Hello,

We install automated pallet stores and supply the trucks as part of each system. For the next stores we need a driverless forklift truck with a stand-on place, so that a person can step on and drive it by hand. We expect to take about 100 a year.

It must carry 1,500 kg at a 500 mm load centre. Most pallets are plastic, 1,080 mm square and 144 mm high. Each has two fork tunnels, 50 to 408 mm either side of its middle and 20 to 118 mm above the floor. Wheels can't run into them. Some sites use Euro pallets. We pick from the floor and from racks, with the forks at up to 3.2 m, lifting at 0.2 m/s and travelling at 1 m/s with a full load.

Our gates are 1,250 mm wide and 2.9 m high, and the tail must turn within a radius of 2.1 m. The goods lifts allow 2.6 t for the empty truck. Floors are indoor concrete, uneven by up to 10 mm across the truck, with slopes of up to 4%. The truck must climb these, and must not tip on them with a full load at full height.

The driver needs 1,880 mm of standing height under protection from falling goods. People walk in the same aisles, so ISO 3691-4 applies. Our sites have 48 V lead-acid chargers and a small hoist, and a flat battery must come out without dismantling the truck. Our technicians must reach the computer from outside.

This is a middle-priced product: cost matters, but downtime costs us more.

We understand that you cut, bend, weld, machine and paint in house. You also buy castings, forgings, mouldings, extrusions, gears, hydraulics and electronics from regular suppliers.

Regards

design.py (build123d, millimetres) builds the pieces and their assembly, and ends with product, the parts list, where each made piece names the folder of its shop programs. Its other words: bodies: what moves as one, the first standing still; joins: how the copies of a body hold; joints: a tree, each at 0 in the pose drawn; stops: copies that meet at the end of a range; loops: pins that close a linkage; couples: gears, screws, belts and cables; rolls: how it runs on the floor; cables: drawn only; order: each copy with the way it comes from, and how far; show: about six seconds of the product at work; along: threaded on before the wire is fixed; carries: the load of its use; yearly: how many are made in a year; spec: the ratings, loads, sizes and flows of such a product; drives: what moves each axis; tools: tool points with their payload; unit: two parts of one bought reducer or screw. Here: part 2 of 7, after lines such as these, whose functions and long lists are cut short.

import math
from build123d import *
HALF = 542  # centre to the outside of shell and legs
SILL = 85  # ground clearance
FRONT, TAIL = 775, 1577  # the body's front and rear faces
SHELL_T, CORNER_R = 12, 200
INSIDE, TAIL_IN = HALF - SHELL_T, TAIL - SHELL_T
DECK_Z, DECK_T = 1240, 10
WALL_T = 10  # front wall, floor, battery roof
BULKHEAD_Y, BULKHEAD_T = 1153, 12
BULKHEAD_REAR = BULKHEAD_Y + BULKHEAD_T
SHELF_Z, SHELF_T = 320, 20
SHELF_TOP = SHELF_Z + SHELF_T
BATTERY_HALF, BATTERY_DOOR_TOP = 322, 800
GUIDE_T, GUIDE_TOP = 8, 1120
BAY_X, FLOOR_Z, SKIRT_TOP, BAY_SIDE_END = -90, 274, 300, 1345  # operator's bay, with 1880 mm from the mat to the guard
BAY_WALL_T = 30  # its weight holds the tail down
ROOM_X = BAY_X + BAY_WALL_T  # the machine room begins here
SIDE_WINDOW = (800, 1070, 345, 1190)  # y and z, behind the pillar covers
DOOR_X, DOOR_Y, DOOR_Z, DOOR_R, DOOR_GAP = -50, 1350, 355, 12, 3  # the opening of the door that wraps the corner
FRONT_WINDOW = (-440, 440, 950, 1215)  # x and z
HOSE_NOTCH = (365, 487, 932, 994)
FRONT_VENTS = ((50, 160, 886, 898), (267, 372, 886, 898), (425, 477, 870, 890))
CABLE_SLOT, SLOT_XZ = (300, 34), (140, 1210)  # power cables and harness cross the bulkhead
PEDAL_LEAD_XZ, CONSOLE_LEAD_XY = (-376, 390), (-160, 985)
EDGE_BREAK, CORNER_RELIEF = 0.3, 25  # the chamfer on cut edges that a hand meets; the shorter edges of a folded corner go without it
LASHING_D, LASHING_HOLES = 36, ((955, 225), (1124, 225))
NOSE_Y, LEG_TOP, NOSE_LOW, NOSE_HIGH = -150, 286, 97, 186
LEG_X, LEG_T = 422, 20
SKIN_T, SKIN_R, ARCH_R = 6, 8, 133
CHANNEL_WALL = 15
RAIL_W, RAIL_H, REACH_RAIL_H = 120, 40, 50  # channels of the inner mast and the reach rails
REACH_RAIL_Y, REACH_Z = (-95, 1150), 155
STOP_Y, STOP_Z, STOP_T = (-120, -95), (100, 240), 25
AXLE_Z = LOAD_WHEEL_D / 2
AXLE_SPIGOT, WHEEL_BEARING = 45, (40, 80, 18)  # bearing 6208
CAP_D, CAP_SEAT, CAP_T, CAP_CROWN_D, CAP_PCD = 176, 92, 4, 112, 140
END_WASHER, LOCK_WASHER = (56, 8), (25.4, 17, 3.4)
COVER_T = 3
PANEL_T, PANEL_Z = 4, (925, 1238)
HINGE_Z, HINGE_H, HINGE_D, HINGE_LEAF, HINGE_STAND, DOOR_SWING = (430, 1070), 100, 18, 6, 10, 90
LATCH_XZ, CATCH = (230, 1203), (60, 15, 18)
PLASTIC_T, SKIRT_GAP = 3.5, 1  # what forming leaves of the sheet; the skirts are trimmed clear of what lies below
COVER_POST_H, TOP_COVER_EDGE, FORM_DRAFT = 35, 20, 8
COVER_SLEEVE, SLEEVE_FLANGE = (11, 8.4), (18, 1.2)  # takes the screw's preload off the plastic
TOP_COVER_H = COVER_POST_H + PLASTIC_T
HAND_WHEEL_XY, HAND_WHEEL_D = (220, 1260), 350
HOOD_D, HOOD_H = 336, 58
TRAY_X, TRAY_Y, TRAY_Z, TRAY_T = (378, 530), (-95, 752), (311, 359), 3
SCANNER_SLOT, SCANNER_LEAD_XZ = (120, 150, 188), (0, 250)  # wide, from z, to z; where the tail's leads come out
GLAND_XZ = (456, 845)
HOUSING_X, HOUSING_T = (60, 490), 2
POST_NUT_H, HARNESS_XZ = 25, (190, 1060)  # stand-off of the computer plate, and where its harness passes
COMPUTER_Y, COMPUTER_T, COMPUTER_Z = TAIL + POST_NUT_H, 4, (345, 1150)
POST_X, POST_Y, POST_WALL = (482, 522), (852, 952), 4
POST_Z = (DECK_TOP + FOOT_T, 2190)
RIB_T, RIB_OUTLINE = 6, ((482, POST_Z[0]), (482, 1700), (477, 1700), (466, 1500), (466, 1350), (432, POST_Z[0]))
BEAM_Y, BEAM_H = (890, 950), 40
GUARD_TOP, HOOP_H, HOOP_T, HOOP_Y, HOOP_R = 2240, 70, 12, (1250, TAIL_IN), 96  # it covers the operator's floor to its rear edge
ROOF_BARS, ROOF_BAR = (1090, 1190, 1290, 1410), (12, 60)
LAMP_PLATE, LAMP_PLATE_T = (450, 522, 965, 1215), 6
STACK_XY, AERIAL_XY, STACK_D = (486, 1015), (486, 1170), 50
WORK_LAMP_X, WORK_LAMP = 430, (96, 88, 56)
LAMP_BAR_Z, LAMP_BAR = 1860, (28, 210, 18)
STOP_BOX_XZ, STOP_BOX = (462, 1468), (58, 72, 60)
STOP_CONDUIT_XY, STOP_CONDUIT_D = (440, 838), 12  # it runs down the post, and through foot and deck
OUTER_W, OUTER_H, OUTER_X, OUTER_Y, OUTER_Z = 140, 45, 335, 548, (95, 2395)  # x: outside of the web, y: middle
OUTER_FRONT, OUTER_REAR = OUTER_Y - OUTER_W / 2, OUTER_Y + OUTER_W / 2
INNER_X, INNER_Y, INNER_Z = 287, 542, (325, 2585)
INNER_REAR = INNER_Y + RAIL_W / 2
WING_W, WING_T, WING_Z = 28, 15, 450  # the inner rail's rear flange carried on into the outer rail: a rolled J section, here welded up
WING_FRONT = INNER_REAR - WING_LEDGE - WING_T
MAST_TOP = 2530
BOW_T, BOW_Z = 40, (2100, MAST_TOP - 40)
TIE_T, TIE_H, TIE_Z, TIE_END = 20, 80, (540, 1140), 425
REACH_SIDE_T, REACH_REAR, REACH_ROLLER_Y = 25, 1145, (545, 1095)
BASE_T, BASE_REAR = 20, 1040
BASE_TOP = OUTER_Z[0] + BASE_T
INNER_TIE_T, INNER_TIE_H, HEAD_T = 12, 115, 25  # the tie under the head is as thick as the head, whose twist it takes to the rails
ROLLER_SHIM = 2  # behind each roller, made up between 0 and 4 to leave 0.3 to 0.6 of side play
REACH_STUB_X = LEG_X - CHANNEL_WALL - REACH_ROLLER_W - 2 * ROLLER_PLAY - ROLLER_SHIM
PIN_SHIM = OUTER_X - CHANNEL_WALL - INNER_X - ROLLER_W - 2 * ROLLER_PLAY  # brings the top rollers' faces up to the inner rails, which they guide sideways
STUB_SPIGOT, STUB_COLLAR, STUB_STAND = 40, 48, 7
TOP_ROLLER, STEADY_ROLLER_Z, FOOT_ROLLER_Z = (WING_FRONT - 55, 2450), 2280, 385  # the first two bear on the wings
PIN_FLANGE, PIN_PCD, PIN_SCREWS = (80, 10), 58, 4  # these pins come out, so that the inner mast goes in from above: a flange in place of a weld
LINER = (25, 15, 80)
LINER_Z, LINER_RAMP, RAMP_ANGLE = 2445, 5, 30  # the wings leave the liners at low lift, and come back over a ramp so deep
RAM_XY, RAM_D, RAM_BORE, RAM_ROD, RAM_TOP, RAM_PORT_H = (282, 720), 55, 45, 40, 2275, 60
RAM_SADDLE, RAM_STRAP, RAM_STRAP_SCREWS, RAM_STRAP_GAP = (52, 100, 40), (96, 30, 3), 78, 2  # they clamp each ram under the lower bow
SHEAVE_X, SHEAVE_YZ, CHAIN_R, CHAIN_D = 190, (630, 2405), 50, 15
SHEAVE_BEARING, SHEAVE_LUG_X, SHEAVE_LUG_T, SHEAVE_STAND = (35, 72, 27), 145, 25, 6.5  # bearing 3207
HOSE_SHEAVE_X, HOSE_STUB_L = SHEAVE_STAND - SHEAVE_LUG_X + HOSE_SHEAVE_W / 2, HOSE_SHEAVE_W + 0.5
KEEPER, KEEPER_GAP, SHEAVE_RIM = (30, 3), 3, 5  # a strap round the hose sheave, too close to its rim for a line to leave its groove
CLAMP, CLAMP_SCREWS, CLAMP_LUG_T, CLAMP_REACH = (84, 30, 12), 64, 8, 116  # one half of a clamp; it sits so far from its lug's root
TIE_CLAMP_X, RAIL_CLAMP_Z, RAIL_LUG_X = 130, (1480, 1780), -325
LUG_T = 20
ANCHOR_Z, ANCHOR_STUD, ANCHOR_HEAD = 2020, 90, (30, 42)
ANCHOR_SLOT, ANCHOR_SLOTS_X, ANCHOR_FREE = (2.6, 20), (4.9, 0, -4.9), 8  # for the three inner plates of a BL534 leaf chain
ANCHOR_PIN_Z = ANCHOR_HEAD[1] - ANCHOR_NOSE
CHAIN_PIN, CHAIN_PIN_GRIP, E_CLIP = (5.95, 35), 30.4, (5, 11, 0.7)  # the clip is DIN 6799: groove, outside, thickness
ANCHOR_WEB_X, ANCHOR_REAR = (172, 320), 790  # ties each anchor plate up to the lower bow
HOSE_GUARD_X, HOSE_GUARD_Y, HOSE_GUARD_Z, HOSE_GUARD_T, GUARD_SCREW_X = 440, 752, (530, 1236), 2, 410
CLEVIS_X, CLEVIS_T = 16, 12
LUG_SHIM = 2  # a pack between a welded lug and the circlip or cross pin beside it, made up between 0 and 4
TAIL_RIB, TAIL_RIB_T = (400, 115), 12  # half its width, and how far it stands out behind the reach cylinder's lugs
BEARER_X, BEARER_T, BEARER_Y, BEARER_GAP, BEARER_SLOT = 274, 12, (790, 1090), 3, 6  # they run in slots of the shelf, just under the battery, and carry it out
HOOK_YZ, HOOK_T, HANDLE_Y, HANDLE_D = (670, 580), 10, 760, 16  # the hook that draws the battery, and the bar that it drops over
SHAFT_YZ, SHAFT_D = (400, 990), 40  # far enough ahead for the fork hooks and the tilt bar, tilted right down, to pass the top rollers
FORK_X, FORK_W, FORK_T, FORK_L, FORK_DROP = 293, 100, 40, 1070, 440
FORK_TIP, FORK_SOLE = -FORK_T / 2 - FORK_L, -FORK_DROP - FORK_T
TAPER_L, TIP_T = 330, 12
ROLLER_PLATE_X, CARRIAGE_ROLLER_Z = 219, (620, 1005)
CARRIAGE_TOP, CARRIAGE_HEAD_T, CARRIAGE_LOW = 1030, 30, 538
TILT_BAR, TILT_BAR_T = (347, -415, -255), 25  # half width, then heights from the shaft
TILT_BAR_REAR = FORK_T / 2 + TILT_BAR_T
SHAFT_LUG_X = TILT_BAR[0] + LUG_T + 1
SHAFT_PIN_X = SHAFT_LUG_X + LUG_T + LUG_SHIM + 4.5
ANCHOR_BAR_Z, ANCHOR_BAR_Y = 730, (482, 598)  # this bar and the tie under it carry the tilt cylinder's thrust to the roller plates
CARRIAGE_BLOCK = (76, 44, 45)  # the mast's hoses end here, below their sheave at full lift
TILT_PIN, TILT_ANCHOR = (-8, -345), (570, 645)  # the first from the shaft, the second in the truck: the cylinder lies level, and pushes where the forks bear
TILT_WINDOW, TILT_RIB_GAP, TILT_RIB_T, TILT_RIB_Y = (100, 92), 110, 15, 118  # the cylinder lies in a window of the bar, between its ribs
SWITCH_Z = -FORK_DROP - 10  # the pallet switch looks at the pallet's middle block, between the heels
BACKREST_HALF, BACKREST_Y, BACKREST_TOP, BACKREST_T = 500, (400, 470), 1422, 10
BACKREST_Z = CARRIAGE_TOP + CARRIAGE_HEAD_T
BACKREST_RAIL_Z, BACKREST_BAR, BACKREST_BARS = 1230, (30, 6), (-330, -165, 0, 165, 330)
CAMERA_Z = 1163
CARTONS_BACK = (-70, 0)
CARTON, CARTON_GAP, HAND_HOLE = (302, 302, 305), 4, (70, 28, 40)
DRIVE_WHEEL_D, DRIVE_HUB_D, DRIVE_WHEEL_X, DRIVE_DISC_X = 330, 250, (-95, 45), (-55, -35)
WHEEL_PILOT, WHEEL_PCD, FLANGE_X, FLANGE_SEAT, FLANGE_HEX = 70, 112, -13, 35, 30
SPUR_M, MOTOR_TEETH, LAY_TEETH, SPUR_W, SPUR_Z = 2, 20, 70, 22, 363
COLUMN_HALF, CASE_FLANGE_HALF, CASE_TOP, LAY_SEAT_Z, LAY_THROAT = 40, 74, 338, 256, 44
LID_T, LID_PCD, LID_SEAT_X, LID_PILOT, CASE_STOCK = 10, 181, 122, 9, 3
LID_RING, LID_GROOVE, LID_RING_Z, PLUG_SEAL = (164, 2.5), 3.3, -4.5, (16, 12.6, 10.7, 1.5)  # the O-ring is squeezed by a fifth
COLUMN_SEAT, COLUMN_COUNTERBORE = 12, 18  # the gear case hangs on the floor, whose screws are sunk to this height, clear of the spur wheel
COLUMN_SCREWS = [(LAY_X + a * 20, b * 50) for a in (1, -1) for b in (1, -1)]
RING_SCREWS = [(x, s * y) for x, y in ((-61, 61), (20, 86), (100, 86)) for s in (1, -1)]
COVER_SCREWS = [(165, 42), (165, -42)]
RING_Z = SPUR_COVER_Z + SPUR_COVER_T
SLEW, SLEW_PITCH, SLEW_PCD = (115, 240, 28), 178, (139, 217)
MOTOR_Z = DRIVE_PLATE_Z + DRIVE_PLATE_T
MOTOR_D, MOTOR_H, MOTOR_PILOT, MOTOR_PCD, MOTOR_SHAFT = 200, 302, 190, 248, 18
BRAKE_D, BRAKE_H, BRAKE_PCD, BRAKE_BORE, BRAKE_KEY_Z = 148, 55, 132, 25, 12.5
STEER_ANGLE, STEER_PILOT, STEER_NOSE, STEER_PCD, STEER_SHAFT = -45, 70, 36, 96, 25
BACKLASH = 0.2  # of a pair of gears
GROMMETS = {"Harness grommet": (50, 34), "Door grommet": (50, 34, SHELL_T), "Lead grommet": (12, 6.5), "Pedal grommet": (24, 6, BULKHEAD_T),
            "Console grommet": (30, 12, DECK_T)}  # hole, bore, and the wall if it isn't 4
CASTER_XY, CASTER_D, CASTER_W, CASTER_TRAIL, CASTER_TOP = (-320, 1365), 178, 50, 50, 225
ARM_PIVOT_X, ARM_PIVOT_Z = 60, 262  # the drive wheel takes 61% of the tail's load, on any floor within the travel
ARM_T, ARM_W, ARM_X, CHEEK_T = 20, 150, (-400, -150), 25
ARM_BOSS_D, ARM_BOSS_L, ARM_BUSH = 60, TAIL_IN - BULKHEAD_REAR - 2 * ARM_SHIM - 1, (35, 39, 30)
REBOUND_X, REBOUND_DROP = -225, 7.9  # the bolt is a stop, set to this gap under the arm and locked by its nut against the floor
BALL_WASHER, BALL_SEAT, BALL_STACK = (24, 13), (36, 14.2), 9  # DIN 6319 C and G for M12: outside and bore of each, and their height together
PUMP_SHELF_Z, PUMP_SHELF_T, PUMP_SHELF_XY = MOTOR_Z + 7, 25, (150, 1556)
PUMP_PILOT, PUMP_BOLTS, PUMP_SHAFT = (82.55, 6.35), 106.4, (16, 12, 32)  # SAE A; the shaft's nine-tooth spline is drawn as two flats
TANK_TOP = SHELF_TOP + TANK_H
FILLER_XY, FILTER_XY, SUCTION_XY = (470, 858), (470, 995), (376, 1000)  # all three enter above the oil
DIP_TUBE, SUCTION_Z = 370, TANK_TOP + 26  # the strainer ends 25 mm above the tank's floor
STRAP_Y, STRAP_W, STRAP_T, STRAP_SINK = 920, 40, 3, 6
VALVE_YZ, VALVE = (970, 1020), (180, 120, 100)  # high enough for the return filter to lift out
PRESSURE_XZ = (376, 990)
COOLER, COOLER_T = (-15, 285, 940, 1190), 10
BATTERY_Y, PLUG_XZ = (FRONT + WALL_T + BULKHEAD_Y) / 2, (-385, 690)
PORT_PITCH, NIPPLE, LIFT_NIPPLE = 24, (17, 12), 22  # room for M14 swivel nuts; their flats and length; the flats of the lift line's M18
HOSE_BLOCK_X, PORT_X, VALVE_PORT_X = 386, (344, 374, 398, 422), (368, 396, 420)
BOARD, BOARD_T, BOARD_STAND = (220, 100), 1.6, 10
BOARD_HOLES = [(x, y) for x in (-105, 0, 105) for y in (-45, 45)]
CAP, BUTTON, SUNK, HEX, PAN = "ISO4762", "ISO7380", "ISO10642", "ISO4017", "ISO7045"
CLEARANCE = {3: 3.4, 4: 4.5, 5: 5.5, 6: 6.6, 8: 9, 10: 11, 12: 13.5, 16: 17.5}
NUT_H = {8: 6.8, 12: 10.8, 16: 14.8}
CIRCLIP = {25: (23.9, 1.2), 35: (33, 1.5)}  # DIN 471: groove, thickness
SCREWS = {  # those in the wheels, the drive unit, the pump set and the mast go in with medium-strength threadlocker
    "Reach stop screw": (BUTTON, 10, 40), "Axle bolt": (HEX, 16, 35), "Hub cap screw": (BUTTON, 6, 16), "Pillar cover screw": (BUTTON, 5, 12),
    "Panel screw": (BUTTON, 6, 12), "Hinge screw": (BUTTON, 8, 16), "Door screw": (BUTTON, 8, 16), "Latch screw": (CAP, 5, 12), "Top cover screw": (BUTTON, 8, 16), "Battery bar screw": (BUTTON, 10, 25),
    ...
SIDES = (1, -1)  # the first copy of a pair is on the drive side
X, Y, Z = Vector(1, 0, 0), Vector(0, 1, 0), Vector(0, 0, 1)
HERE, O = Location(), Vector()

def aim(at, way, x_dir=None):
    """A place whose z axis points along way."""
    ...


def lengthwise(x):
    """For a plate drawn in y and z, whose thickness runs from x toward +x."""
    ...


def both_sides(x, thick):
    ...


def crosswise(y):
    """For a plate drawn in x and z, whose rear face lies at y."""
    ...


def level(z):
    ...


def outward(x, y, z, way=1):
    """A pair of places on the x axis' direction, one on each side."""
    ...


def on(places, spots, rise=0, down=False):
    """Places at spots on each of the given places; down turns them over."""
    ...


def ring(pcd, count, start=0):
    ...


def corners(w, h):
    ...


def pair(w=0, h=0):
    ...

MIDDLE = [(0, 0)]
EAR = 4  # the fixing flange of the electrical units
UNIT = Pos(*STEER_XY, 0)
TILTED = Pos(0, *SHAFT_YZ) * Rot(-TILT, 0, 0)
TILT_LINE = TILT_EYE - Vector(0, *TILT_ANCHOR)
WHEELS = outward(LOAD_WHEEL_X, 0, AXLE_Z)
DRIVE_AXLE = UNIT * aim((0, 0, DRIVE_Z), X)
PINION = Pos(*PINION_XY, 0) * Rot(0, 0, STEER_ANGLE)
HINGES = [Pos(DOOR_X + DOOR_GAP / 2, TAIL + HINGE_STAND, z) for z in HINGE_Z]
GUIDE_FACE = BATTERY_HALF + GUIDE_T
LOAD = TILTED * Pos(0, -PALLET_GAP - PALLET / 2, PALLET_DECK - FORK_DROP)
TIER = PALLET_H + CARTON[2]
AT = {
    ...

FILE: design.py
    "Left post": [Pos(sum(POST_X) / 2, sum(POST_Y) / 2, POST_Z[0])], "Right post": [Pos(-sum(POST_X) / 2, sum(POST_Y) / 2, POST_Z[0])],
    "Post rib": [crosswise(POST_Y[0] + RIB_T), aim((0, POST_Y[0], 0), Y, -X)], "Guard beam": [Pos(0, sum(BEAM_Y) / 2, POST_Z[1] + BEAM_H / 2)],
    "Guard cheek": both_sides(POST_X[1], HOOP_T), "Guard hoop": [level(GUARD_TOP - HOOP_H)],
    "Roof bar": [Pos(0, y, GUARD_TOP - LAMP_PLATE_T - ROOF_BAR[1] / 2) for y in ROOF_BARS], "Lamp plate": [level(GUARD_TOP - LAMP_PLATE_T)],
    **{f"Stack lamp {part}": [Pos(*STACK_XY, GUARD_TOP)] for part in ("base", "green", "amber", "red", "cap")}, "Aerial": [Pos(*AERIAL_XY, GUARD_TOP)],
    **{f"Work lamp {part}": [Pos(s * WORK_LAMP_X, BEAM_Y[0], POST_Z[1]) for s in SIDES] for part in ("case", "lens")},
    "Lamp bar": [aim((sum(POST_X) / 2, POST_Y[0], LAMP_BAR_Z), -Y), aim((POST_X[1], POST_Y[1] - 24, LAMP_BAR_Z), X)],
    "Stop box": [aim((s * STOP_BOX_XZ[0], POST_Y[0], STOP_BOX_XZ[1]), -Y, s * X) for s in SIDES],
    # reach carriage and outer mast
    "Reach side": both_sides(OUTER_X, REACH_SIDE_T), "Reach base": [level(OUTER_Z[0])], "Foot tie": [crosswise(OUTER_REAR + TIE_T)], "Rod lug": both_sides(CLEVIS_X, CLEVIS_T),
    "Reach stub": [p for y in REACH_ROLLER_Y for p in outward(REACH_STUB_X, y, REACH_Z)],
    "Battery bearer": both_sides(BEARER_X, BEARER_T), "Hook lug": [lengthwise(0)], "Battery hook": [aim((-HOOK_T, *HOOK_YZ), X, Z)],
    "Outer rail": [aim((s * OUTER_X, OUTER_Y, OUTER_Z[0]), Z, s * Y) for s in SIDES], "Roller cheek": both_sides(OUTER_X - CHANNEL_WALL, CHANNEL_WALL),
    "Mast tie": [crosswise(OUTER_REAR + TIE_T) * Pos(0, z, 0) for z in TIE_Z], "Mast bow": [level(z) for z in BOW_Z],
    "Anchor plate": [level(ANCHOR_Z), level(ANCHOR_Z + LUG_T) * Rot(0, 180, 0)],
    "Anchor web": [Pos(s * sum(ANCHOR_WEB_X) / 2, ANCHOR_REAR - LUG_T / 2, (ANCHOR_Z + LUG_T + BOW_Z[0]) / 2) for s in SIDES],
    "Roller pin": outward(OUTER_X - CHANNEL_WALL, *TOP_ROLLER, -1), "Steady roller pin": outward(OUTER_X - CHANNEL_WALL, OUTER_Y, STEADY_ROLLER_Z, -1),
    "Liner": outward(OUTER_X - CHANNEL_WALL, WING_FRONT + WING_T + 0.3 + LINER[1] / 2, LINER_Z, -1),
    "Ram barrel": [aim((s * RAM_XY[0], RAM_XY[1], BASE_TOP), Z, s * X) for s in SIDES],
    "Hose guard": [HERE], "Hose block": [aim((HOSE_BLOCK_X, OUTER_REAR + TIE_T, TIE_Z[1] + TIE_H / 2), Y, -X)],
    "Hose lug": [*[aim((s * TIE_CLAMP_X, OUTER_REAR + TIE_T, TIE_Z[1] + TIE_H + CLAMP_REACH), Y, Z) for s in SIDES], *[aim((RAIL_LUG_X + CLAMP_REACH, OUTER_REAR + CLAMP_LUG_T, z), Y) for z in RAIL_CLAMP_Z]],
    "Anchor lug": [aim((HOSE_SHEAVE_X, SHEAVE_YZ[0] + CHAIN_R + CLAMP[2], ANCHOR_Z + LUG_T / 2), -Y)],
    # inner mast
    "Left inner rail": [aim((INNER_X, INNER_Y, INNER_Z[0]), Z, Y)], "Right inner rail": [aim((-INNER_X, INNER_Y, INNER_Z[0]), Z, -Y)],
    "Rail wing": [aim((s * INNER_X, WING_FRONT + WING_T / 2, WING_Z), s * Y, Z) for s in SIDES],
    "Inner tie": [crosswise(INNER_REAR + INNER_TIE_T) * Pos(0, INNER_Z[0] + 20, 0)], "Head tie": [crosswise(INNER_REAR + HEAD_T) * Pos(0, INNER_Z[1] - INNER_TIE_H, 0)],
    "Mast head": [level(MAST_TOP)], "Sheave lug": both_sides(SHEAVE_LUG_X, SHEAVE_LUG_T),
    "Roller stub": [*outward(INNER_X + STUB_STAND, OUTER_Y, FOOT_ROLLER_Z), *(p for z in CARRIAGE_ROLLER_Z for p in outward(ROLLER_PLATE_X + LUG_T + STUB_STAND, INNER_Y, z))],
    **{name: outward(SHEAVE_X - SHEAVE_BEARING[2] / 2, *SHEAVE_YZ) for name in ("Sheave stub", "Sheave bearing inner", "Sheave bearing outer", "Chain sheave")},
    **{name: [aim((SHEAVE_STAND - SHEAVE_LUG_X, *SHEAVE_YZ), X)] for name in ("Hose stub", "Hose sheave", "Hose keeper")},
    "Chain anchor": [Pos(s * SHEAVE_X, y, z + LUG_T + NUT_H[16] + ANCHOR_FREE) for y, z in ((SHEAVE_YZ[0] + CHAIN_R, ANCHOR_Z), (SHEAVE_YZ[0] - CHAIN_R, ANCHOR_BAR_Z)) for s in SIDES],
    # fork carriage
    "Roller plate": both_sides(ROLLER_PLATE_X, LUG_T), "Carriage head": [level(CARRIAGE_TOP)], "Anchor bar": [level(ANCHOR_BAR_Z)], "Carriage tie": [level(CARRIAGE_LOW)],
    "Carriage block": [Pos(HOSE_SHEAVE_X, ANCHOR_BAR_Y[1] - 25, ANCHOR_BAR_Z + LUG_T)],
    "Shaft lug": [*both_sides(SHAFT_LUG_X, LUG_T), lengthwise(-LUG_T / 2)], "Barrel lug": both_sides(CLEVIS_X, LUG_T), "Fork shaft": [aim((0, *SHAFT_YZ), X)],
    "Shaft pin": [aim((s * SHAFT_PIN_X, SHAFT_YZ[0] - 30, SHAFT_YZ[1]), Y) for s in SIDES], "Fork shaft shim": [aim((s * (SHAFT_LUG_X + LUG_T), *SHAFT_YZ), X * s) for s in SIDES],
    "Backrest hoop": [crosswise(BACKREST_Y[1])], "Backrest base": [level(BACKREST_Z)], "Backrest rail": [Pos(0, BACKREST_Y[0] + BACKREST_BAR[1] / 2, BACKREST_RAIL_Z + BACKREST_BAR[0] / 2)],
    "Backrest bar": [Pos(x, BACKREST_Y[0] + BACKREST_BAR[1] + BACKREST_BAR[0] / 2, BACKREST_Z + BACKREST_T) for x in BACKREST_BARS],
    "Pallet camera": [aim((BACKREST_HALF - BACKREST_T, BACKREST_Y[0] + 22, CAMERA_Z), -X)],
    "Fork": [TILTED * Pos(s * FORK_X, 0, 0) for s in SIDES], "Fork latch": [TILTED * Pos(s * FORK_X, FORK_T / 2 + TILT_BAR_T / 2, TILT_BAR[2]) for s in SIDES],
    "Tip sensor": [TILTED * aim((s * FORK_X, FORK_TIP, -FORK_DROP - TIP_T / 2), Y) for s in SIDES], "Fork bush": [TILTED * p for p in outward(TILT_BAR[0], 0, 0)],
    "Tilt bar": [TILTED * crosswise(TILT_BAR_REAR)], "Tilt arm": [TILTED * p for p in both_sides(TILT_BAR[0], LUG_T)],
    "Tilt rib": [TILTED * level(TILT_PIN[1] + z) for z in (TILT_RIB_GAP / 2, -TILT_RIB_GAP / 2 - TILT_RIB_T)], "Tilt lug": [TILTED * p for p in both_sides(CLEVIS_X, LUG_T)],
    **{f"Tilt cylinder {part}": [aim((0, *TILT_ANCHOR), TILT_LINE.normalized(), -X)] for part in ("barrel", "rod")},
    "Load sensor": [TILTED * aim((0, FORK_T / 2, SWITCH_Z), -Y)], "Tilt sensor": [TILTED * aim((130, TILT_BAR_REAR, TILT_PIN[1]), Y)],
    # the load
    "Pallet": [LOAD, LOAD * level(TIER)],
    "Carton": [LOAD * Pos(i * (CARTON[0] + CARTON_GAP), j * (CARTON[1] + CARTON_GAP) + CARTONS_BACK[k], k * TIER) * Rot(0, 0, 90 - 90 * k) for k in (0, 1) for j in (1, 0, -1) for i in (1, 0, -1)],
}
AT["Ram rod"] = AT["Ram barrel"]
AT["Ram saddle"] = on(AT["Ram barrel"], MIDDLE, ANCHOR_Z + LUG_T - BASE_TOP)
AT["Ram strap"] = on(AT["Ram saddle"], MIDDLE, RAM_SADDLE[2] - RAM_STRAP[1])
AT["Lock washer"] = on(AT["End washer"], MIDDLE, END_WASHER[1])
AT["Cover sleeve"] = on(AT["Cover post"], MIDDLE, COVER_POST_H)
AT["Roller shim"], AT["Pin shim"] = AT["Reach stub"] + AT["Roller stub"], AT["Roller pin"] + AT["Steady roller pin"]
AT["Reach roller hub"] = AT["Reach roller"] = on(AT["Reach stub"], MIDDLE, ROLLER_SHIM)
AT["Small roller hub"] = AT["Small roller"] = on(AT["Roller stub"][2:], MIDDLE, ROLLER_SHIM)
AT["Large roller hub"] = AT["Large roller"] = on(AT["Roller stub"][:2], MIDDLE, ROLLER_SHIM) + on(AT["Roller pin"], MIDDLE, PIN_SHIM)
AT["Steady roller hub"] = AT["Steady roller"] = on(AT["Steady roller pin"], MIDDLE, PIN_SHIM)
AT["Sheave circlip"] = on(AT["Sheave stub"], MIDDLE, SHEAVE_BEARING[2])
CLAMPS = AT["Hose lug"] + AT["Anchor lug"]  # in the order that the lines pass them
AT["Clamp half"] = on(CLAMPS, MIDDLE) + on(CLAMPS, MIDDLE, 2 * CLAMP[2], True)
AT["Clevis shim"] = [p * Rot(turn, 0, 0) * level(CLEVIS_X + lug_t) for name, lug_t in (("Cylinder pin", CLEVIS_T), ("Tilt pin", LUG_T)) for p in AT[name] for turn in (0, 180)]
AT["Pin circlip"] = [p * level(LUG_SHIM) for p in AT["Clevis shim"]]
AT["Upper anchor nut"] = on(AT["Chain anchor"], MIDDLE, -ANCHOR_FREE - NUT_H[16])
AT["Lower anchor nut"] = on(AT["Chain anchor"], MIDDLE, -ANCHOR_FREE - 2 * NUT_H[16] - LUG_T)
AT["Anchor pin"] = [p * aim((0, 0, ANCHOR_PIN_Z), X, -Y) for p in AT["Chain anchor"]]
AT["Anchor clip"] = [p * Rot(0, turn, 0) * level(CHAIN_PIN_GRIP / 2) for p in AT["Anchor pin"] for turn in (0, 180)]
AT["Stop disc"] = AT["Stop button"] = [p * aim((STOP_BOX[0] / 2, 0, EAR + STOP_BOX[2] / 2), X) for p in AT["Stop box"]]
AT["Board post"] = on(AT["Interface board"], BOARD_HOLES, -BOARD_STAND)
HOLES = {  # fixing holes of the bought units, in their own coordinates
    "Scanner": pair(60), "Conduit gland": pair(40), "Computer": corners(280, 160), "Safety controller": pair(136), "Router": pair(126), "Lamp bar": pair(0, 190),
    "Work lamp": [(s * 20, 42) for s in SIDES], "Stack lamp": ring(60, 3, 90), "Stop box": [(38, s * 44) for s in SIDES], "Lever": pair(0, 76), "Display": pair(70), "Column": ring(70, 3),
    "Hood": ring(34, 3), "Pedal": pair(0, 130), "Hose block": pair(2 * PORT_PITCH, 44), "Draw wire": pair(76), "Camera": pair(0, 30), "Small sensor": pair(44), "Caster": corners(70, 104),
    "Pump motor": corners(150, 150), "Pump": pair(PUMP_BOLTS), "Valve": corners(VALVE[0] - 24, VALVE[1] + 30), "Inverter": corners(120, 200), "Driver": corners(80, 150),
    "Battery plug": pair(0, 176), "Main fuse": pair(0, 126), "Contactor": pair(0, 116), "Converter": pair(176), "Encoder": pair(72),
    "Fuse block": pair(0, 106), "Fuse box": pair(176), "Carriage block": pair(CARRIAGE_BLOCK[0] + 16), "Minus post": pair(0, 66), "Horn": pair(0, 76), "Angle sensor": pair(0, 80),
}
CASES = {  # electrical units: screws, flange, body, fins, terminals
    "Fuse block": ("Switchgear screw", (100, 120, EAR), (94, 80, 35), 0, 6), "Fuse box": ("Switchgear screw", (190, 70, EAR), (156, 70, 35), 0, 7),
    "Battery plug": ("Plug screw", (60, 190, EAR), (56, 150, 35), 0, 0),
    "Minus post": ("Switchgear screw", (44, 80, EAR), (40, 44, 30), 0, 1), "Horn": ("Switchgear screw", (60, 90, EAR), (56, 56, 40), 4, 1),
    "Main fuse": ("Switchgear screw", (44, 140, EAR), (40, 100, 30), 0, 2), "Contactor": ("Switchgear screw", (70, 130, EAR), (64, 90, 75), 0, 3),
    "Converter": ("Switchgear screw", (190, 110, EAR), (156, 110, 55), 8, 4), "Inverter": ("Inverter screw", (140, 220, 8), (104, 220, 60), 0, 5),
    "Steering driver": ("Driver screw", (96, 166, EAR), (66, 166, 45), 4, 4), "Computer": ("Computer screw", (300, 180, EAR), (264, 180, 80), 14, 6),
    "Safety controller": ("Safety controller screw", (150, 100, EAR), (122, 100, 95), 0, 6), "Router": ("Router screw", (140, 80, EAR), (110, 80, 35), 0, 3),
    "Reach sensor": ("Reach sensor screw", (90, 60, EAR), (60, 60, 70), 0, 1), "Lift sensor": ("Lift sensor screw", (90, 60, EAR), (60, 60, 70), 0, 1),
    "Load sensor": ("Load sensor screw", (56, 30, EAR), (30, 30, 22), 0, 0), "Tilt sensor": ("Tilt sensor screw", (56, 30, EAR), (30, 30, 22), 0, 0),
}
THREADED = {  # bought units with tapped holes, and the screws that go into them
    "Caster plate": ("Caster screw",), "Slewing inner race": ("Inner race screw",), "Slewing outer race": ("Outer race screw",), "Drive motor bells": ("Brake screw",),
    "Drive motor rotor": ("Pinion screw",), "Brake body": ("Encoder screw",), "Pump motor bells": ("Pump screw",), "Ram barrel": ("Ram foot screw",), "Ram rod": ("Ram head bolt",),
    "Display": ("Display screw",), "Wheel column": ("Hood screw",), "Wheel spindle": ("Hand wheel screw",), "Scanner": ("Scanner screw",), "Pallet camera": ("Camera screw",),
}
AT |= {  # screws: the face that bears, with z out of the work
    "Reach stop screw": on(AT["Reach stop"], pair(0, 90), STOP_T), "Axle bolt": on(AT["Lock washer"][:2], MIDDLE, LOCK_WASHER[2]),
    "Hub cap screw": on(WHEELS, ring(CAP_PCD, 4), CAP_SEAT + CAP_T),
    "Pillar cover screw": [p for y in (788, 1082) for z in (320, 760, 1218) for p in outward(HALF + COVER_T, y, z)],
    "Panel screw": on(crosswise(FRONT), [(s * 200, 937) for s in SIDES], PANEL_T),
    **{name: [p * aim((x, HINGE_LEAF - HINGE_STAND, z), Y) for p in HINGES for z in (20, HINGE_H - 20)] for name, x in (("Hinge screw", -26), ("Door screw", 28))},
    "Latch screw": on(AT["Door latch"], HOLES["Small sensor"], EAR),
    "Top cover screw": on(AT["Cover post"], MIDDLE, TOP_COVER_H + SLEEVE_FLANGE[1]),
    "Battery bar screw": on(crosswise(FRONT + WALL_T), [(s * 200, SHELF_Z + SHELF_T / 2) for s in SIDES], WALL_T),
    "Tray screw": on(AT["Tray post"], MIDDLE, TRAY_Z[1] - LEG_TOP), "Scanner screw": on(AT["Scanner"][:2], HOLES["Scanner"], TRAY_T),
    "Rear scanner screw": on(AT["Scanner"][2:4], HOLES["Scanner"], TAIL_RIB_T), "Mast scanner screw": on(AT["Scanner"][4], HOLES["Scanner"], BASE_T),
    "Gland screw": on(AT["Conduit gland"], HOLES["Conduit gland"], EAR),
    "Computer plate screw": on(AT["Plate post"], MIDDLE, POST_NUT_H + COMPUTER_T), "Post screw": on(AT["Plate post"], MIDDLE, -SHELL_T, True),
    "Housing screw": [aim((x, COMPUTER_Y + 28, z), s * X) for x, s in zip(HOUSING_X, (-1, 1)) for z in (380, 750, 1115)],
    "Computer screw": on(AT["Computer"], HOLES["Computer"], EAR), "Safety controller screw": on(AT["Safety controller"], HOLES["Safety controller"], EAR),
    "Router screw": on(AT["Router"], HOLES["Router"], EAR), "Board screw": on(AT["Interface board"], BOARD_HOLES, BOARD_T),
    "Guard bolt": on(HERE, [(s * x, y) for s in SIDES for x, y in ((445, 815), (510, 815), (445, 930))], POST_Z[0]),
    "Work lamp screw": on(AT["Work lamp case"], HOLES["Work lamp"], -EAR, True), "Lamp bar screw": on(AT["Lamp bar"], HOLES["Lamp bar"], 6),
    "Stack lamp screw": on(AT["Stack lamp base"], HOLES["Stack lamp"], EAR), "Stop box screw": on(AT["Stop box"], HOLES["Stop box"], EAR),
    "Lever screw": on(AT["Lever base"], HOLES["Lever"], EAR), "Display screw": on(AT["Display"], HOLES["Display"], -PLASTIC_T, True),
    "Column screw": on(AT["Wheel column"], HOLES["Column"], 6), "Hood screw": on(AT["Wheel hood"], HOLES["Hood"], HOOD_H),
    "Hand wheel screw": on(AT["Hand wheel"], MIDDLE, 22), "Pedal screw": on(AT["Pedal"], HOLES["Pedal"], 6),
    "Roller pin screw": on(AT["Roller pin"] + AT["Steady roller pin"], ring(PIN_PCD, PIN_SCREWS, 45), -CHANNEL_WALL - PIN_FLANGE[1], True), "Liner screw": on(AT["Liner"], pair(0, 50), -CHANNEL_WALL, True),
    "Ram foot screw": on(AT["Ram barrel"], MIDDLE, -BASE_T, True), "Ram head bolt": on(HERE, [(s * RAM_XY[0], RAM_XY[1]) for s in SIDES], MAST_TOP + HEAD_T),
    "Hose guard screw": on(crosswise(OUTER_REAR), [(GUARD_SCREW_X, z + TIE_H / 2) for z in TIE_Z], HOSE_GUARD_T), "Hose block screw": on(AT["Hose block"], HOLES["Hose block"], 45),
    "Ram strap screw": on([p * aim((RAM_STRAP[2], 0, RAM_STRAP[1] / 2), X) for p in AT["Ram strap"]], pair(RAM_STRAP_SCREWS)),
    "Clamp screw": on(CLAMPS, pair(CLAMP_SCREWS), 2 * CLAMP[2]), "Keeper screw": on(AT["Hose stub"], pair(18), HOSE_STUB_L + KEEPER[1]),
    "Carriage block screw": on(AT["Carriage block"], HOLES["Carriage block"], 10),
    "Lift sensor screw": on(AT["Lift sensor"], HOLES["Draw wire"], EAR), "Reach sensor screw": on(AT["Reach sensor"], HOLES["Draw wire"], EAR),
    "Hook screw": [aim((-HOOK_T, *HOOK_YZ), -X)],
    "Backrest bolt": on(HERE, [(s * x, 448) for s in SIDES for x in (90, 280)], BACKREST_Z + BACKREST_T),
    "Camera screw": on(AT["Pallet camera"], HOLES["Camera"], -BACKREST_T, True),
    "Load sensor screw": on(AT["Load sensor"], HOLES["Small sensor"], EAR), "Tilt sensor screw": on(AT["Tilt sensor"], HOLES["Small sensor"], EAR),
    "Oil plug": on(AT["Plug seal ring"], MIDDLE, PLUG_SEAL[3]),  # filler and drain
    "Lid screw": on(AT["Case lid"], ring(LID_PCD, 6), LID_T), "Spur case screw": on(UNIT, COLUMN_SCREWS, CASE_TOP + COLUMN_SEAT),
    "Ring gear screw": on(UNIT, RING_SCREWS, CASE_TOP, True), "Spur cover screw": on(UNIT, COVER_SCREWS, CASE_TOP, True),
    "Inner race screw": on(UNIT, ring(SLEW_PCD[0], 12, 15), RING_Z, True), "Outer race screw": on(UNIT, ring(SLEW_PCD[1], 12, 15), MOTOR_Z),
    "Shaft bolt": on(AT["Lock washer"][2], MIDDLE, LOCK_WASHER[2]), "Wheel bolt": on(DRIVE_AXLE, ring(WHEEL_PCD, 6, 30), DRIVE_DISC_X[0], True),
    "Pinion screw": on(UNIT, MIDDLE, SPUR_Z - 3, True), "Drive motor screw": on(UNIT, ring(MOTOR_PCD, 4), MOTOR_Z + 15),
    "Brake screw": on(AT["Brake body"], ring(BRAKE_PCD, 3), BRAKE_H), "Encoder screw": on(AT["Drive encoder"], HOLES["Encoder"], 2),
    "Steering motor screw": on(PINION, ring(STEER_PCD, 4, 45), MOTOR_Z + 12), "Angle sensor screw": on(AT["Angle sensor"], HOLES["Angle sensor"], EAR),
    "Caster screw": on(AT["Caster plate"], HOLES["Caster"], CASTER_TOP + ARM_T), "Rebound bolt": on(HERE, [(REBOUND_X, CASTER_XY[1])], CASTER_TOP - REBOUND_DROP - BALL_STACK, True),
    "Pump motor screw": on(AT["Pump motor bells"], HOLES["Pump motor"], 12), "Pump screw": on(AT["Gear pump"], HOLES["Pump"], -14, True),
    "Strap screw": [aim((GUIDE_FACE + STRAP_T, STRAP_Y, TANK_TOP + z), X) for z in (28, 52)],
    "Valve screw": on(AT["Valve block"], HOLES["Valve"], 8),
    "Cooler screw": [aim((sum(COOLER[:2]) / 2, BULKHEAD_REAR + COOLER_T, z), Y) for z in (COOLER[2] + 9, COOLER[3] - 9)],
    "Inverter screw": on(AT["Inverter"], HOLES["Inverter"], 8), "Driver screw": on(AT["Steering driver"], HOLES["Driver"], EAR),
    "Plug screw": on(AT["Battery plug"], HOLES["Battery plug"], EAR),
    "Switchgear screw": [p for name in ("Minus post", "Horn", "Main fuse", "Contactor", "Fuse block", "Converter", "Fuse box") for p in on(AT[name], HOLES[name], EAR)],
}


# ================================================================ features that many pieces share
LOW = (Align.CENTER, Align.CENTER, Align.MIN)
HIGH = (Align.CENTER, Align.CENTER, Align.MAX)
CUT = Mode.SUBTRACT


def figure(*points):
    """A face through corners (x, y) or (x, y, radius)."""
    spots, stretches = [Vector(p[0], p[1]) for p in points], []
    for k, here in enumerate(spots):
        back, ahead = (spots[k - 1] - here).normalized(), (spots[(k + 1) % len(spots)] - here).normalized()
        radius = points[k][2] if len(points[k]) > 2 else 0
        half = math.acos(max(-1, min(1, back.dot(ahead)))) / 2
        run = radius / math.tan(half)
        stretches.append((here + back * run, here + (back + ahead).normalized() * (radius / math.sin(half) - radius), here + ahead * run) if radius else (here,))
    edges = []
    for this, following in zip(stretches, stretches[1:] + stretches[:1]):
        edges += [Edge.make_three_point_arc(*this)] if len(this) > 1 else []
        edges += [Edge.make_line(this[-1], following[0])] if (this[-1] - following[0]).length > 1e-6 else []
    face = Face(Wire(edges))
    return face if face.normal_at().Z > 0 else -face


def outline(*points, mode=Mode.ADD):
    add(figure(*points), mode=mode)


def panel(x0, x1, y0, y1, radius=0, mode=Mode.ADD):
    outline((x0, y0, radius), (x1, y0, radius), (x1, y1, radius), (x0, y1, radius), mode=mode)


def mirrored(points):
    """The half outline on +x, followed by its image on -x."""
    return [*points, *((-p[0], *p[1:]) for p in reversed(points))]


def folded(points, thick, radius):
    """The section of a bent sheet: its one face runs through points, the metal lies on the left."""
    spots = [Vector(*p) for p in points]
    ways = [(b - a).normalized() for a, b in zip(spots, spots[1:])]
    near, far = [], []
    for k, spot in enumerate(spots):
        before, after = ways[max(k - 1, 0)], ways[min(k, len(ways) - 1)]
        across = Z.cross(before + after).normalized()
        inner = spot + across * (thick / across.dot(Z.cross(before)))
        turn = before.cross(after).Z
        radii = (0, 0) if abs(turn) < 1e-9 else (radius + thick, radius) if turn > 0 else (radius, radius + thick)
        near.append((spot.X, spot.Y, radii[0]))
        far.append((inner.X, inner.Y, radii[1]))
    outline(*near, *reversed(far))


def pierce(d, spots):
    with Locations(*spots):
        Circle(d / 2, mode=CUT)


def block(x0, x1, y0, y1, z0, z1, mode=Mode.ADD):
    with Locations(((x0 + x1) / 2, (y0 + y1) / 2, (z0 + z1) / 2)):
        Box(abs(x1 - x0), abs(y1 - y0), abs(z1 - z0), mode=mode)


def posts(d, z0, z1, spots=MIDDLE, mode=Mode.ADD):
    with Locations(*[(x, y, z0) for x, y in spots]):
        Cylinder(d / 2, z1 - z0, align=LOW, mode=mode)


def rod(d, start, way, length, mode=Mode.ADD):
    with Locations(aim(start, way)):
        Cylinder(d / 2, length, align=LOW, mode=mode)


def turned(*steps, mode=Mode.ADD):
    """Revolves an outline of (diameter, z) or (diameter, z, radius) about the z axis."""
    revolve(Plane.XZ * figure(*[(s[0] / 2, *s[1:]) for s in steps]), Axis.Z, mode=mode)


def tube(outside, bore, z0, z1, edge=0.5):
    """A ring with its four edges broken."""
    e = 2 * edge
    turned((bore + e, z0), (outside - e, z0), (outside, z0 + edge), (outside, z1 - edge), (outside - e, z1), (bore + e, z1), (bore, z1 - edge), (bore, z0 + edge))

def bushed(outside, length, shaft, seat_d, deep):
    """A tube with a seat for a bush in each end."""
    half = [(shaft + 1, deep), (seat_d, deep), (seat_d, 1), (seat_d + 1, 0), (outside - 1, 0), (outside, 0.5)]
    turned(*half, *[(d, length - z) for d, z in reversed(half)])


def break_edges(sheet, thick, size, shortest=0):
    """Chamfers the cut edges on both sides of a sheet; a size of 0 leaves them as they come off the machine."""
    normals = {}
    for face in sheet.faces():
        for edge in face.edges():
            normals.setdefault(edge, []).append(face.normal_at(edge @ 0.5))
    if size:
        chamfer([edge for edge in sheet.edges() if edge.length > shortest and abs(edge.length - thick) > 0.01 and normals[edge][0].dot(normals[edge][-1]) < 0.5], size)


def break_ends(bar):
    """Chamfers both sawn ends of a length that stands along z."""
    ends = bar.faces().sort_by(Axis.Z)
    chamfer(ends[0].edges() + ends[-1].edges(), EDGE_BREAK)


def under(name, piece):
    """The places of those copies, in the piece's own coordinates."""
    home = AT[piece][0].inverse()
    return [home * p for p in AT[name]]


def tap(piece, *names, past=14):
    """Tapped holes for those screws, drilled on past their tips."""
    for name in names:
        with Locations(*under(name, piece)):
            Cylinder(SCREWS[name][1] / 2, SCREWS[name][2] + past, align=HIGH, mode=CUT)


def clear(piece, *names, past=2):
    """Clearance holes for those screws, countersunk where they need it."""
    for name in names:
        kind, d, length = SCREWS[name]
        with Locations(*under(name, piece)):
            Cylinder(CLEARANCE[d] / 2, length + past, align=HIGH, mode=CUT)
            if kind == SUNK:
                Cone(d / 2, 1.12 * d, 0.62 * d, align=HIGH, mode=CUT)


def seat(piece, name, d, depth=20):
    """Holes under posts, studs or knobs."""
    with Locations(*under(name, piece)):
        Cylinder(d / 2, depth, align=HIGH, mode=CUT)


def teeth(module, count, turn=0):
    """The outline of a 20 degree involute gear; with no turn a tooth points along +x."""
    pitch = module * count / 2
    base, tip, root = pitch * math.cos(math.radians(20)), pitch + module, pitch - 1.25 * module
    involute = lambda r: math.sqrt(max(r * r / base**2 - 1, 0)) - math.acos(min(base / r, 1))
    half = lambda r: (math.pi * module / 2 - BACKLASH / 2) / (2 * pitch) + involute(pitch) - involute(r)
    spot = lambda r, a: Vector(r * math.cos(a), r * math.sin(a))
    low, step, edges = max(base, root), 2 * math.pi / count, []
    radii = (low, (low + tip) / 2, tip)
    for a in (math.radians(turn) + k * step for k in range(count)):
        rise, fall = [spot(r, a - half(r)) for r in radii], [spot(r, a + half(r)) for r in reversed(radii)]
        edges += [Edge.make_three_point_arc(*rise), Edge.make_three_point_arc(rise[-1], spot(tip, a), fall[0]), Edge.make_three_point_arc(*fall)]
        gap = [spot(root, a + half(low)), spot(root, a + step / 2), spot(root, a + step - half(low))]
        edges.append(Edge.make_three_point_arc(*gap))
        if low > root:
            edges += [Edge.make_line(fall[-1], gap[0]), Edge.make_line(gap[-1], spot(low, a + step - half(low)))]
    return Face(Wire(edges))


def key_slot(width, length, floor, z, turn=0):
    """A keyway with round ends; with no turn it lies in the +x side of the shaft."""
    slot = figure(*[(a * width / 2, b * length / 2, width / 2) for a, b in ((-1, -1), (1, -1), (1, 1), (-1, 1))])
    extrude(Rot(0, 0, turn) * (Plane.YZ.offset(floor) * Pos(0, z) * slot), amount=width, mode=CUT)


def hex_face(flats):
    return figure(*ring(flats / math.cos(math.radians(30)), 6))


def hexagon(flats, z0, z1, mode=Mode.ADD):
    extrude(level(z0) * hex_face(flats), amount=z1 - z0, mode=mode)


def circlip_groove(d, z, fit=0):
    """Corners for turned(): the groove of a DIN 471 ring that stands on z."""
    groove, thick = CIRCLIP[d]
    return [(d + fit, z), (groove, z), (groove, z + thick + 0.1), (d + fit, z + thick + 0.1)]


# ================================================================ frame
def make_shell(edge=EDGE_BREAK):
    with BuildPart() as shell:
        with BuildSketch(Plane.XY.offset(SILL)):
            folded([(HALF, FRONT), (HALF, TAIL), (-HALF, TAIL), (-HALF, FRONT)], SHELL_T, CORNER_R)
        extrude(amount=DECK_Z - SILL)
        with BuildSketch(Plane.YZ):
            panel(*SIDE_WINDOW, 20)
            with Locations(*LASHING_HOLES):
                Circle(LASHING_D / 2)
        extrude(amount=HALF, both=True, mode=CUT)
        with BuildSketch(Plane.YZ.offset(DOOR_X)):  # the door's opening
            outline((DOOR_Y, DOOR_Z, DOOR_R), (TAIL, DOOR_Z), (TAIL, DECK_Z), (DOOR_Y, DECK_Z))
        extrude(amount=HALF - DOOR_X, mode=CUT)
        block(-HALF, BAY_X, BAY_SIDE_END, TAIL, SKIRT_TOP, DECK_Z, CUT)  # way into the operator's bay
        break_edges(shell, SHELL_T, edge)
        rod(ARM_BUSH[0], (ARM_PIVOT_X, TAIL_IN, ARM_PIVOT_Z), Y, SHELL_T, CUT)  # the rocker's pin
        rod(GROMMETS["Pedal grommet"][0], (SCANNER_LEAD_XZ[0], TAIL_IN, SCANNER_LEAD_XZ[1]), Y, SHELL_T, CUT)
        tap("Shell", "Pillar cover screw", "Hinge screw", past=6)
    return shell.part


def make_front_wall():
    with BuildPart() as wall:
        with BuildSketch():
            outline(*mirrored([(BATTERY_HALF, BATTERY_DOOR_TOP, 20), (BATTERY_HALF, LEG_TOP), (INSIDE, LEG_TOP), (INSIDE, DECK_Z)]))
            panel(*FRONT_WINDOW, 20, CUT)
            panel(*HOSE_NOTCH, 12, CUT)
            for vent in FRONT_VENTS:
                panel(*vent, 5, CUT)
            pierce(22, [(s * GLAND_XZ[0], GLAND_XZ[1]) for s in SIDES])
            pierce(40, [PLUG_XZ])  # the socket's leads
        extrude(amount=WALL_T)
        tap("Front wall", "Panel screw", "Gland screw", "Plug screw")
        seat("Front wall", "Panel knob", 8)
    return wall.part


def make_bulkhead(edge=EDGE_BREAK):
    with BuildPart() as wall:
        with BuildSketch():
            panel(-INSIDE, INSIDE, SILL, DECK_Z)
            panel(-50, 105, BASE_TOP, 215, 20, CUT)  # reach cylinder and its hose
            pierce(50, [(SUCTION_XY[0], SUCTION_Z)])
            pierce(36, [PRESSURE_XZ])
            pierce(ARM_BUSH[0], [(ARM_PIVOT_X, ARM_PIVOT_Z)])
            with Locations(SLOT_XZ):
                SlotOverall(*CABLE_SLOT, mode=CUT)
            pierce(GROMMETS["Pedal grommet"][0], [PEDAL_LEAD_XZ])
        extrude(amount=BULKHEAD_T)
        break_edges(wall, BULKHEAD_T, edge)
        tap("Bulkhead", "Cooler screw", "Driver screw", "Switchgear screw", "Reach sensor screw")
    return wall.part


def bearer_way(side):
    """The room across that a bearer runs in."""
    return side * (BEARER_X - BEARER_SLOT), side * (BEARER_X + BEARER_T + BEARER_SLOT)


def make_shelf():
    with BuildPart() as shelf:
        with BuildSketch():
            panel(-INSIDE, INSIDE, FRONT + WALL_T, BULKHEAD_Y)
            for s in SIDES:
                panel(s * 338, s * 418, 1085, 1135, 20, CUT)  # reach hoses and sensor lead
                panel(*bearer_way(s), FRONT - 20, BEARER_Y[1] + 15, 10, CUT)
        extrude(amount=SHELF_T)
        tap("Shelf", "Battery bar screw", past=7)
    return shelf.part


def make_battery_roof():
    with BuildPart() as roof:  # welded all round, it keeps the cells' gas from the switchgear above; the gas leaves by the open front
        with BuildSketch():
            panel(-BATTERY_HALF, BATTERY_HALF, FRONT + WALL_T, BULKHEAD_Y)
        extrude(amount=WALL_T)
    return roof.part


def make_battery_guide():
    with BuildPart() as guide:
        with BuildSketch():
            outline((FRONT + WALL_T, SHELF_TOP), (BULKHEAD_Y, SHELF_TOP), (BULKHEAD_Y, GUIDE_TOP), (860, GUIDE_TOP, 20), (860, 860, 20), (FRONT + WALL_T, 860))
        extrude(amount=GUIDE_T)
        tap("Battery guide", "Valve screw", "Strap screw")
    return guide.part


def make_bay_wall():
    with BuildPart() as wall:
        with BuildSketch():
            panel(BULKHEAD_REAR, TAIL_IN, FLOOR_Z, DECK_Z)
        extrude(amount=BAY_WALL_T)
    return wall.part


FLOOR_OUTLINE = ((BAY_X, BULKHEAD_REAR), (BAY_X, TAIL_IN), (-INSIDE, TAIL_IN, CORNER_R), (-INSIDE, BULKHEAD_REAR))


def make_floor():
    with BuildPart() as floor:
        with BuildSketch():
            outline(*FLOOR_OUTLINE)
        extrude(amount=WALL_T)
        tap("Floor", "Pedal screw", "Rebound bolt")
    return floor.part


def make_pump_shelf():
    with BuildPart() as shelf:
        with BuildSketch():
            outline((ROOM_X, BULKHEAD_REAR), (PUMP_SHELF_XY[0], BULKHEAD_REAR), (*PUMP_SHELF_XY, 10), (ROOM_X, PUMP_SHELF_XY[1]))
        extrude(amount=PUMP_SHELF_T)
        seat("Pump shelf", "Pump mount", 8, PUMP_SHELF_T)
    return shelf.part


def make_door_catch():
    with BuildPart() as catch:
        Box(*CATCH)
    return catch.part


def make_deck(edge=EDGE_BREAK):
    with BuildPart() as deck:
        with BuildSketch():
            outline((-HALF, FRONT), (HALF, FRONT), (HALF, TAIL, CORNER_R + SHELL_T), (BAY_X, TAIL), (BAY_X, BULKHEAD_REAR), (-HALF, BULKHEAD_REAR))
            pierce(26, [(s * sum(POST_X) / 2, sum(POST_Y) / 2) for s in SIDES])  # the guard's wiring
            pierce(STOP_CONDUIT_D + 1, [(s * STOP_CONDUIT_XY[0], STOP_CONDUIT_XY[1]) for s in SIDES])
            pierce(GROMMETS["Console grommet"][0], [CONSOLE_LEAD_XY, HAND_WHEEL_XY])  # console and hand wheel leads
        extrude(amount=DECK_T)
        break_edges(deck, DECK_T, edge)
        tap("Deck", "Guard bolt", "Lever screw", "Column screw")
        seat("Deck", "Cover post", 8)
    return deck.part


def make_leg_plate(edge=EDGE_BREAK):
    with BuildPart() as plate:
        with BuildSketch():
            outline((NOSE_Y + SKIN_T, NOSE_LOW), (NOSE_Y + 30, SILL), (BULKHEAD_Y, SILL), (BULKHEAD_Y, SHELF_Z), (FRONT + 60, SHELF_Z),
                    (FRONT + 20, LEG_TOP - SKIN_T), (NOSE_Y + SKIN_T, LEG_TOP - SKIN_T, SKIN_R + 1))
            pierce(AXLE_SPIGOT + 0.25, [(0, AXLE_Z)])
        extrude(amount=LEG_T)
        break_edges(plate, LEG_T, edge)
        tap("Leg plate", "Reach stop screw")
    return plate.part


def leg_skin(side, edge):
    bend = SKIN_R + SKIN_T
    with BuildPart() as skin:
        with BuildSketch(Plane.XZ.offset(-FRONT)):  # top and outer side
            folded([(HALF, SILL), (HALF, LEG_TOP), (LEG_X, LEG_TOP)], SKIN_T, SKIN_R)
        extrude(amount=FRONT - NOSE_Y - bend)
        with BuildSketch(Plane.YZ.offset(LEG_X)):  # nose
            folded([(NOSE_Y + bend + 1, LEG_TOP), (NOSE_Y, LEG_TOP), (NOSE_Y, NOSE_LOW)], SKIN_T, SKIN_R)
        extrude(amount=HALF - LEG_X - bend)
        block(HALF - SKIN_T, HALF, NOSE_Y, NOSE_Y + bend, NOSE_HIGH, LEG_TOP - bend - 1)
        block(HALF - bend, HALF - SKIN_T - 0.5, NOSE_Y, NOSE_Y + SKIN_T, NOSE_LOW, LEG_TOP - bend - 1)
        with BuildSketch(Plane.XZ.offset(-NOSE_Y)):
            outline((LEG_X + 30, NOSE_LOW), (HALF - SKIN_T, NOSE_LOW), (HALF - SKIN_T, NOSE_HIGH))
        extrude(amount=-SKIN_T, mode=CUT)
        with BuildSketch(Plane.YZ.offset(HALF - SKIN_T)):  # wheel arch
            with Locations((0, AXLE_Z)):
                Circle(ARCH_R)
            outline((NOSE_Y, SILL), (ARCH_R, SILL), (ARCH_R, AXLE_Z), (0, AXLE_Z), (0, NOSE_HIGH), (NOSE_Y, NOSE_HIGH))
        extrude(amount=SKIN_T, mode=CUT)
        break_edges(skin, SKIN_T, edge, CORNER_RELIEF)
        seat("Left leg skin", "Tray post", 6, SKIN_T)
        if side < 0:
            mirror(about=Plane.YZ, mode=Mode.REPLACE)
    return skin.part


def make_left_leg_skin(edge=EDGE_BREAK):
    return leg_skin(1, edge)


def make_right_leg_skin(edge=EDGE_BREAK):
    return leg_skin(-1, edge)


def channel_section(width, height):
    """A rolled channel with its back on the x axis."""
    return figure(*mirrored([(width / 2, 0), (width / 2, height), (width / 2 - CHANNEL_WALL, height), (width / 2 - CHANNEL_WALL, CHANNEL_WALL)]))


def make_reach_rail():
    with BuildPart() as rail:
        extrude(channel_section(RAIL_W, REACH_RAIL_H), amount=REACH_RAIL_Y[1] - REACH_RAIL_Y[0])
        break_ends(rail)
    return rail.part
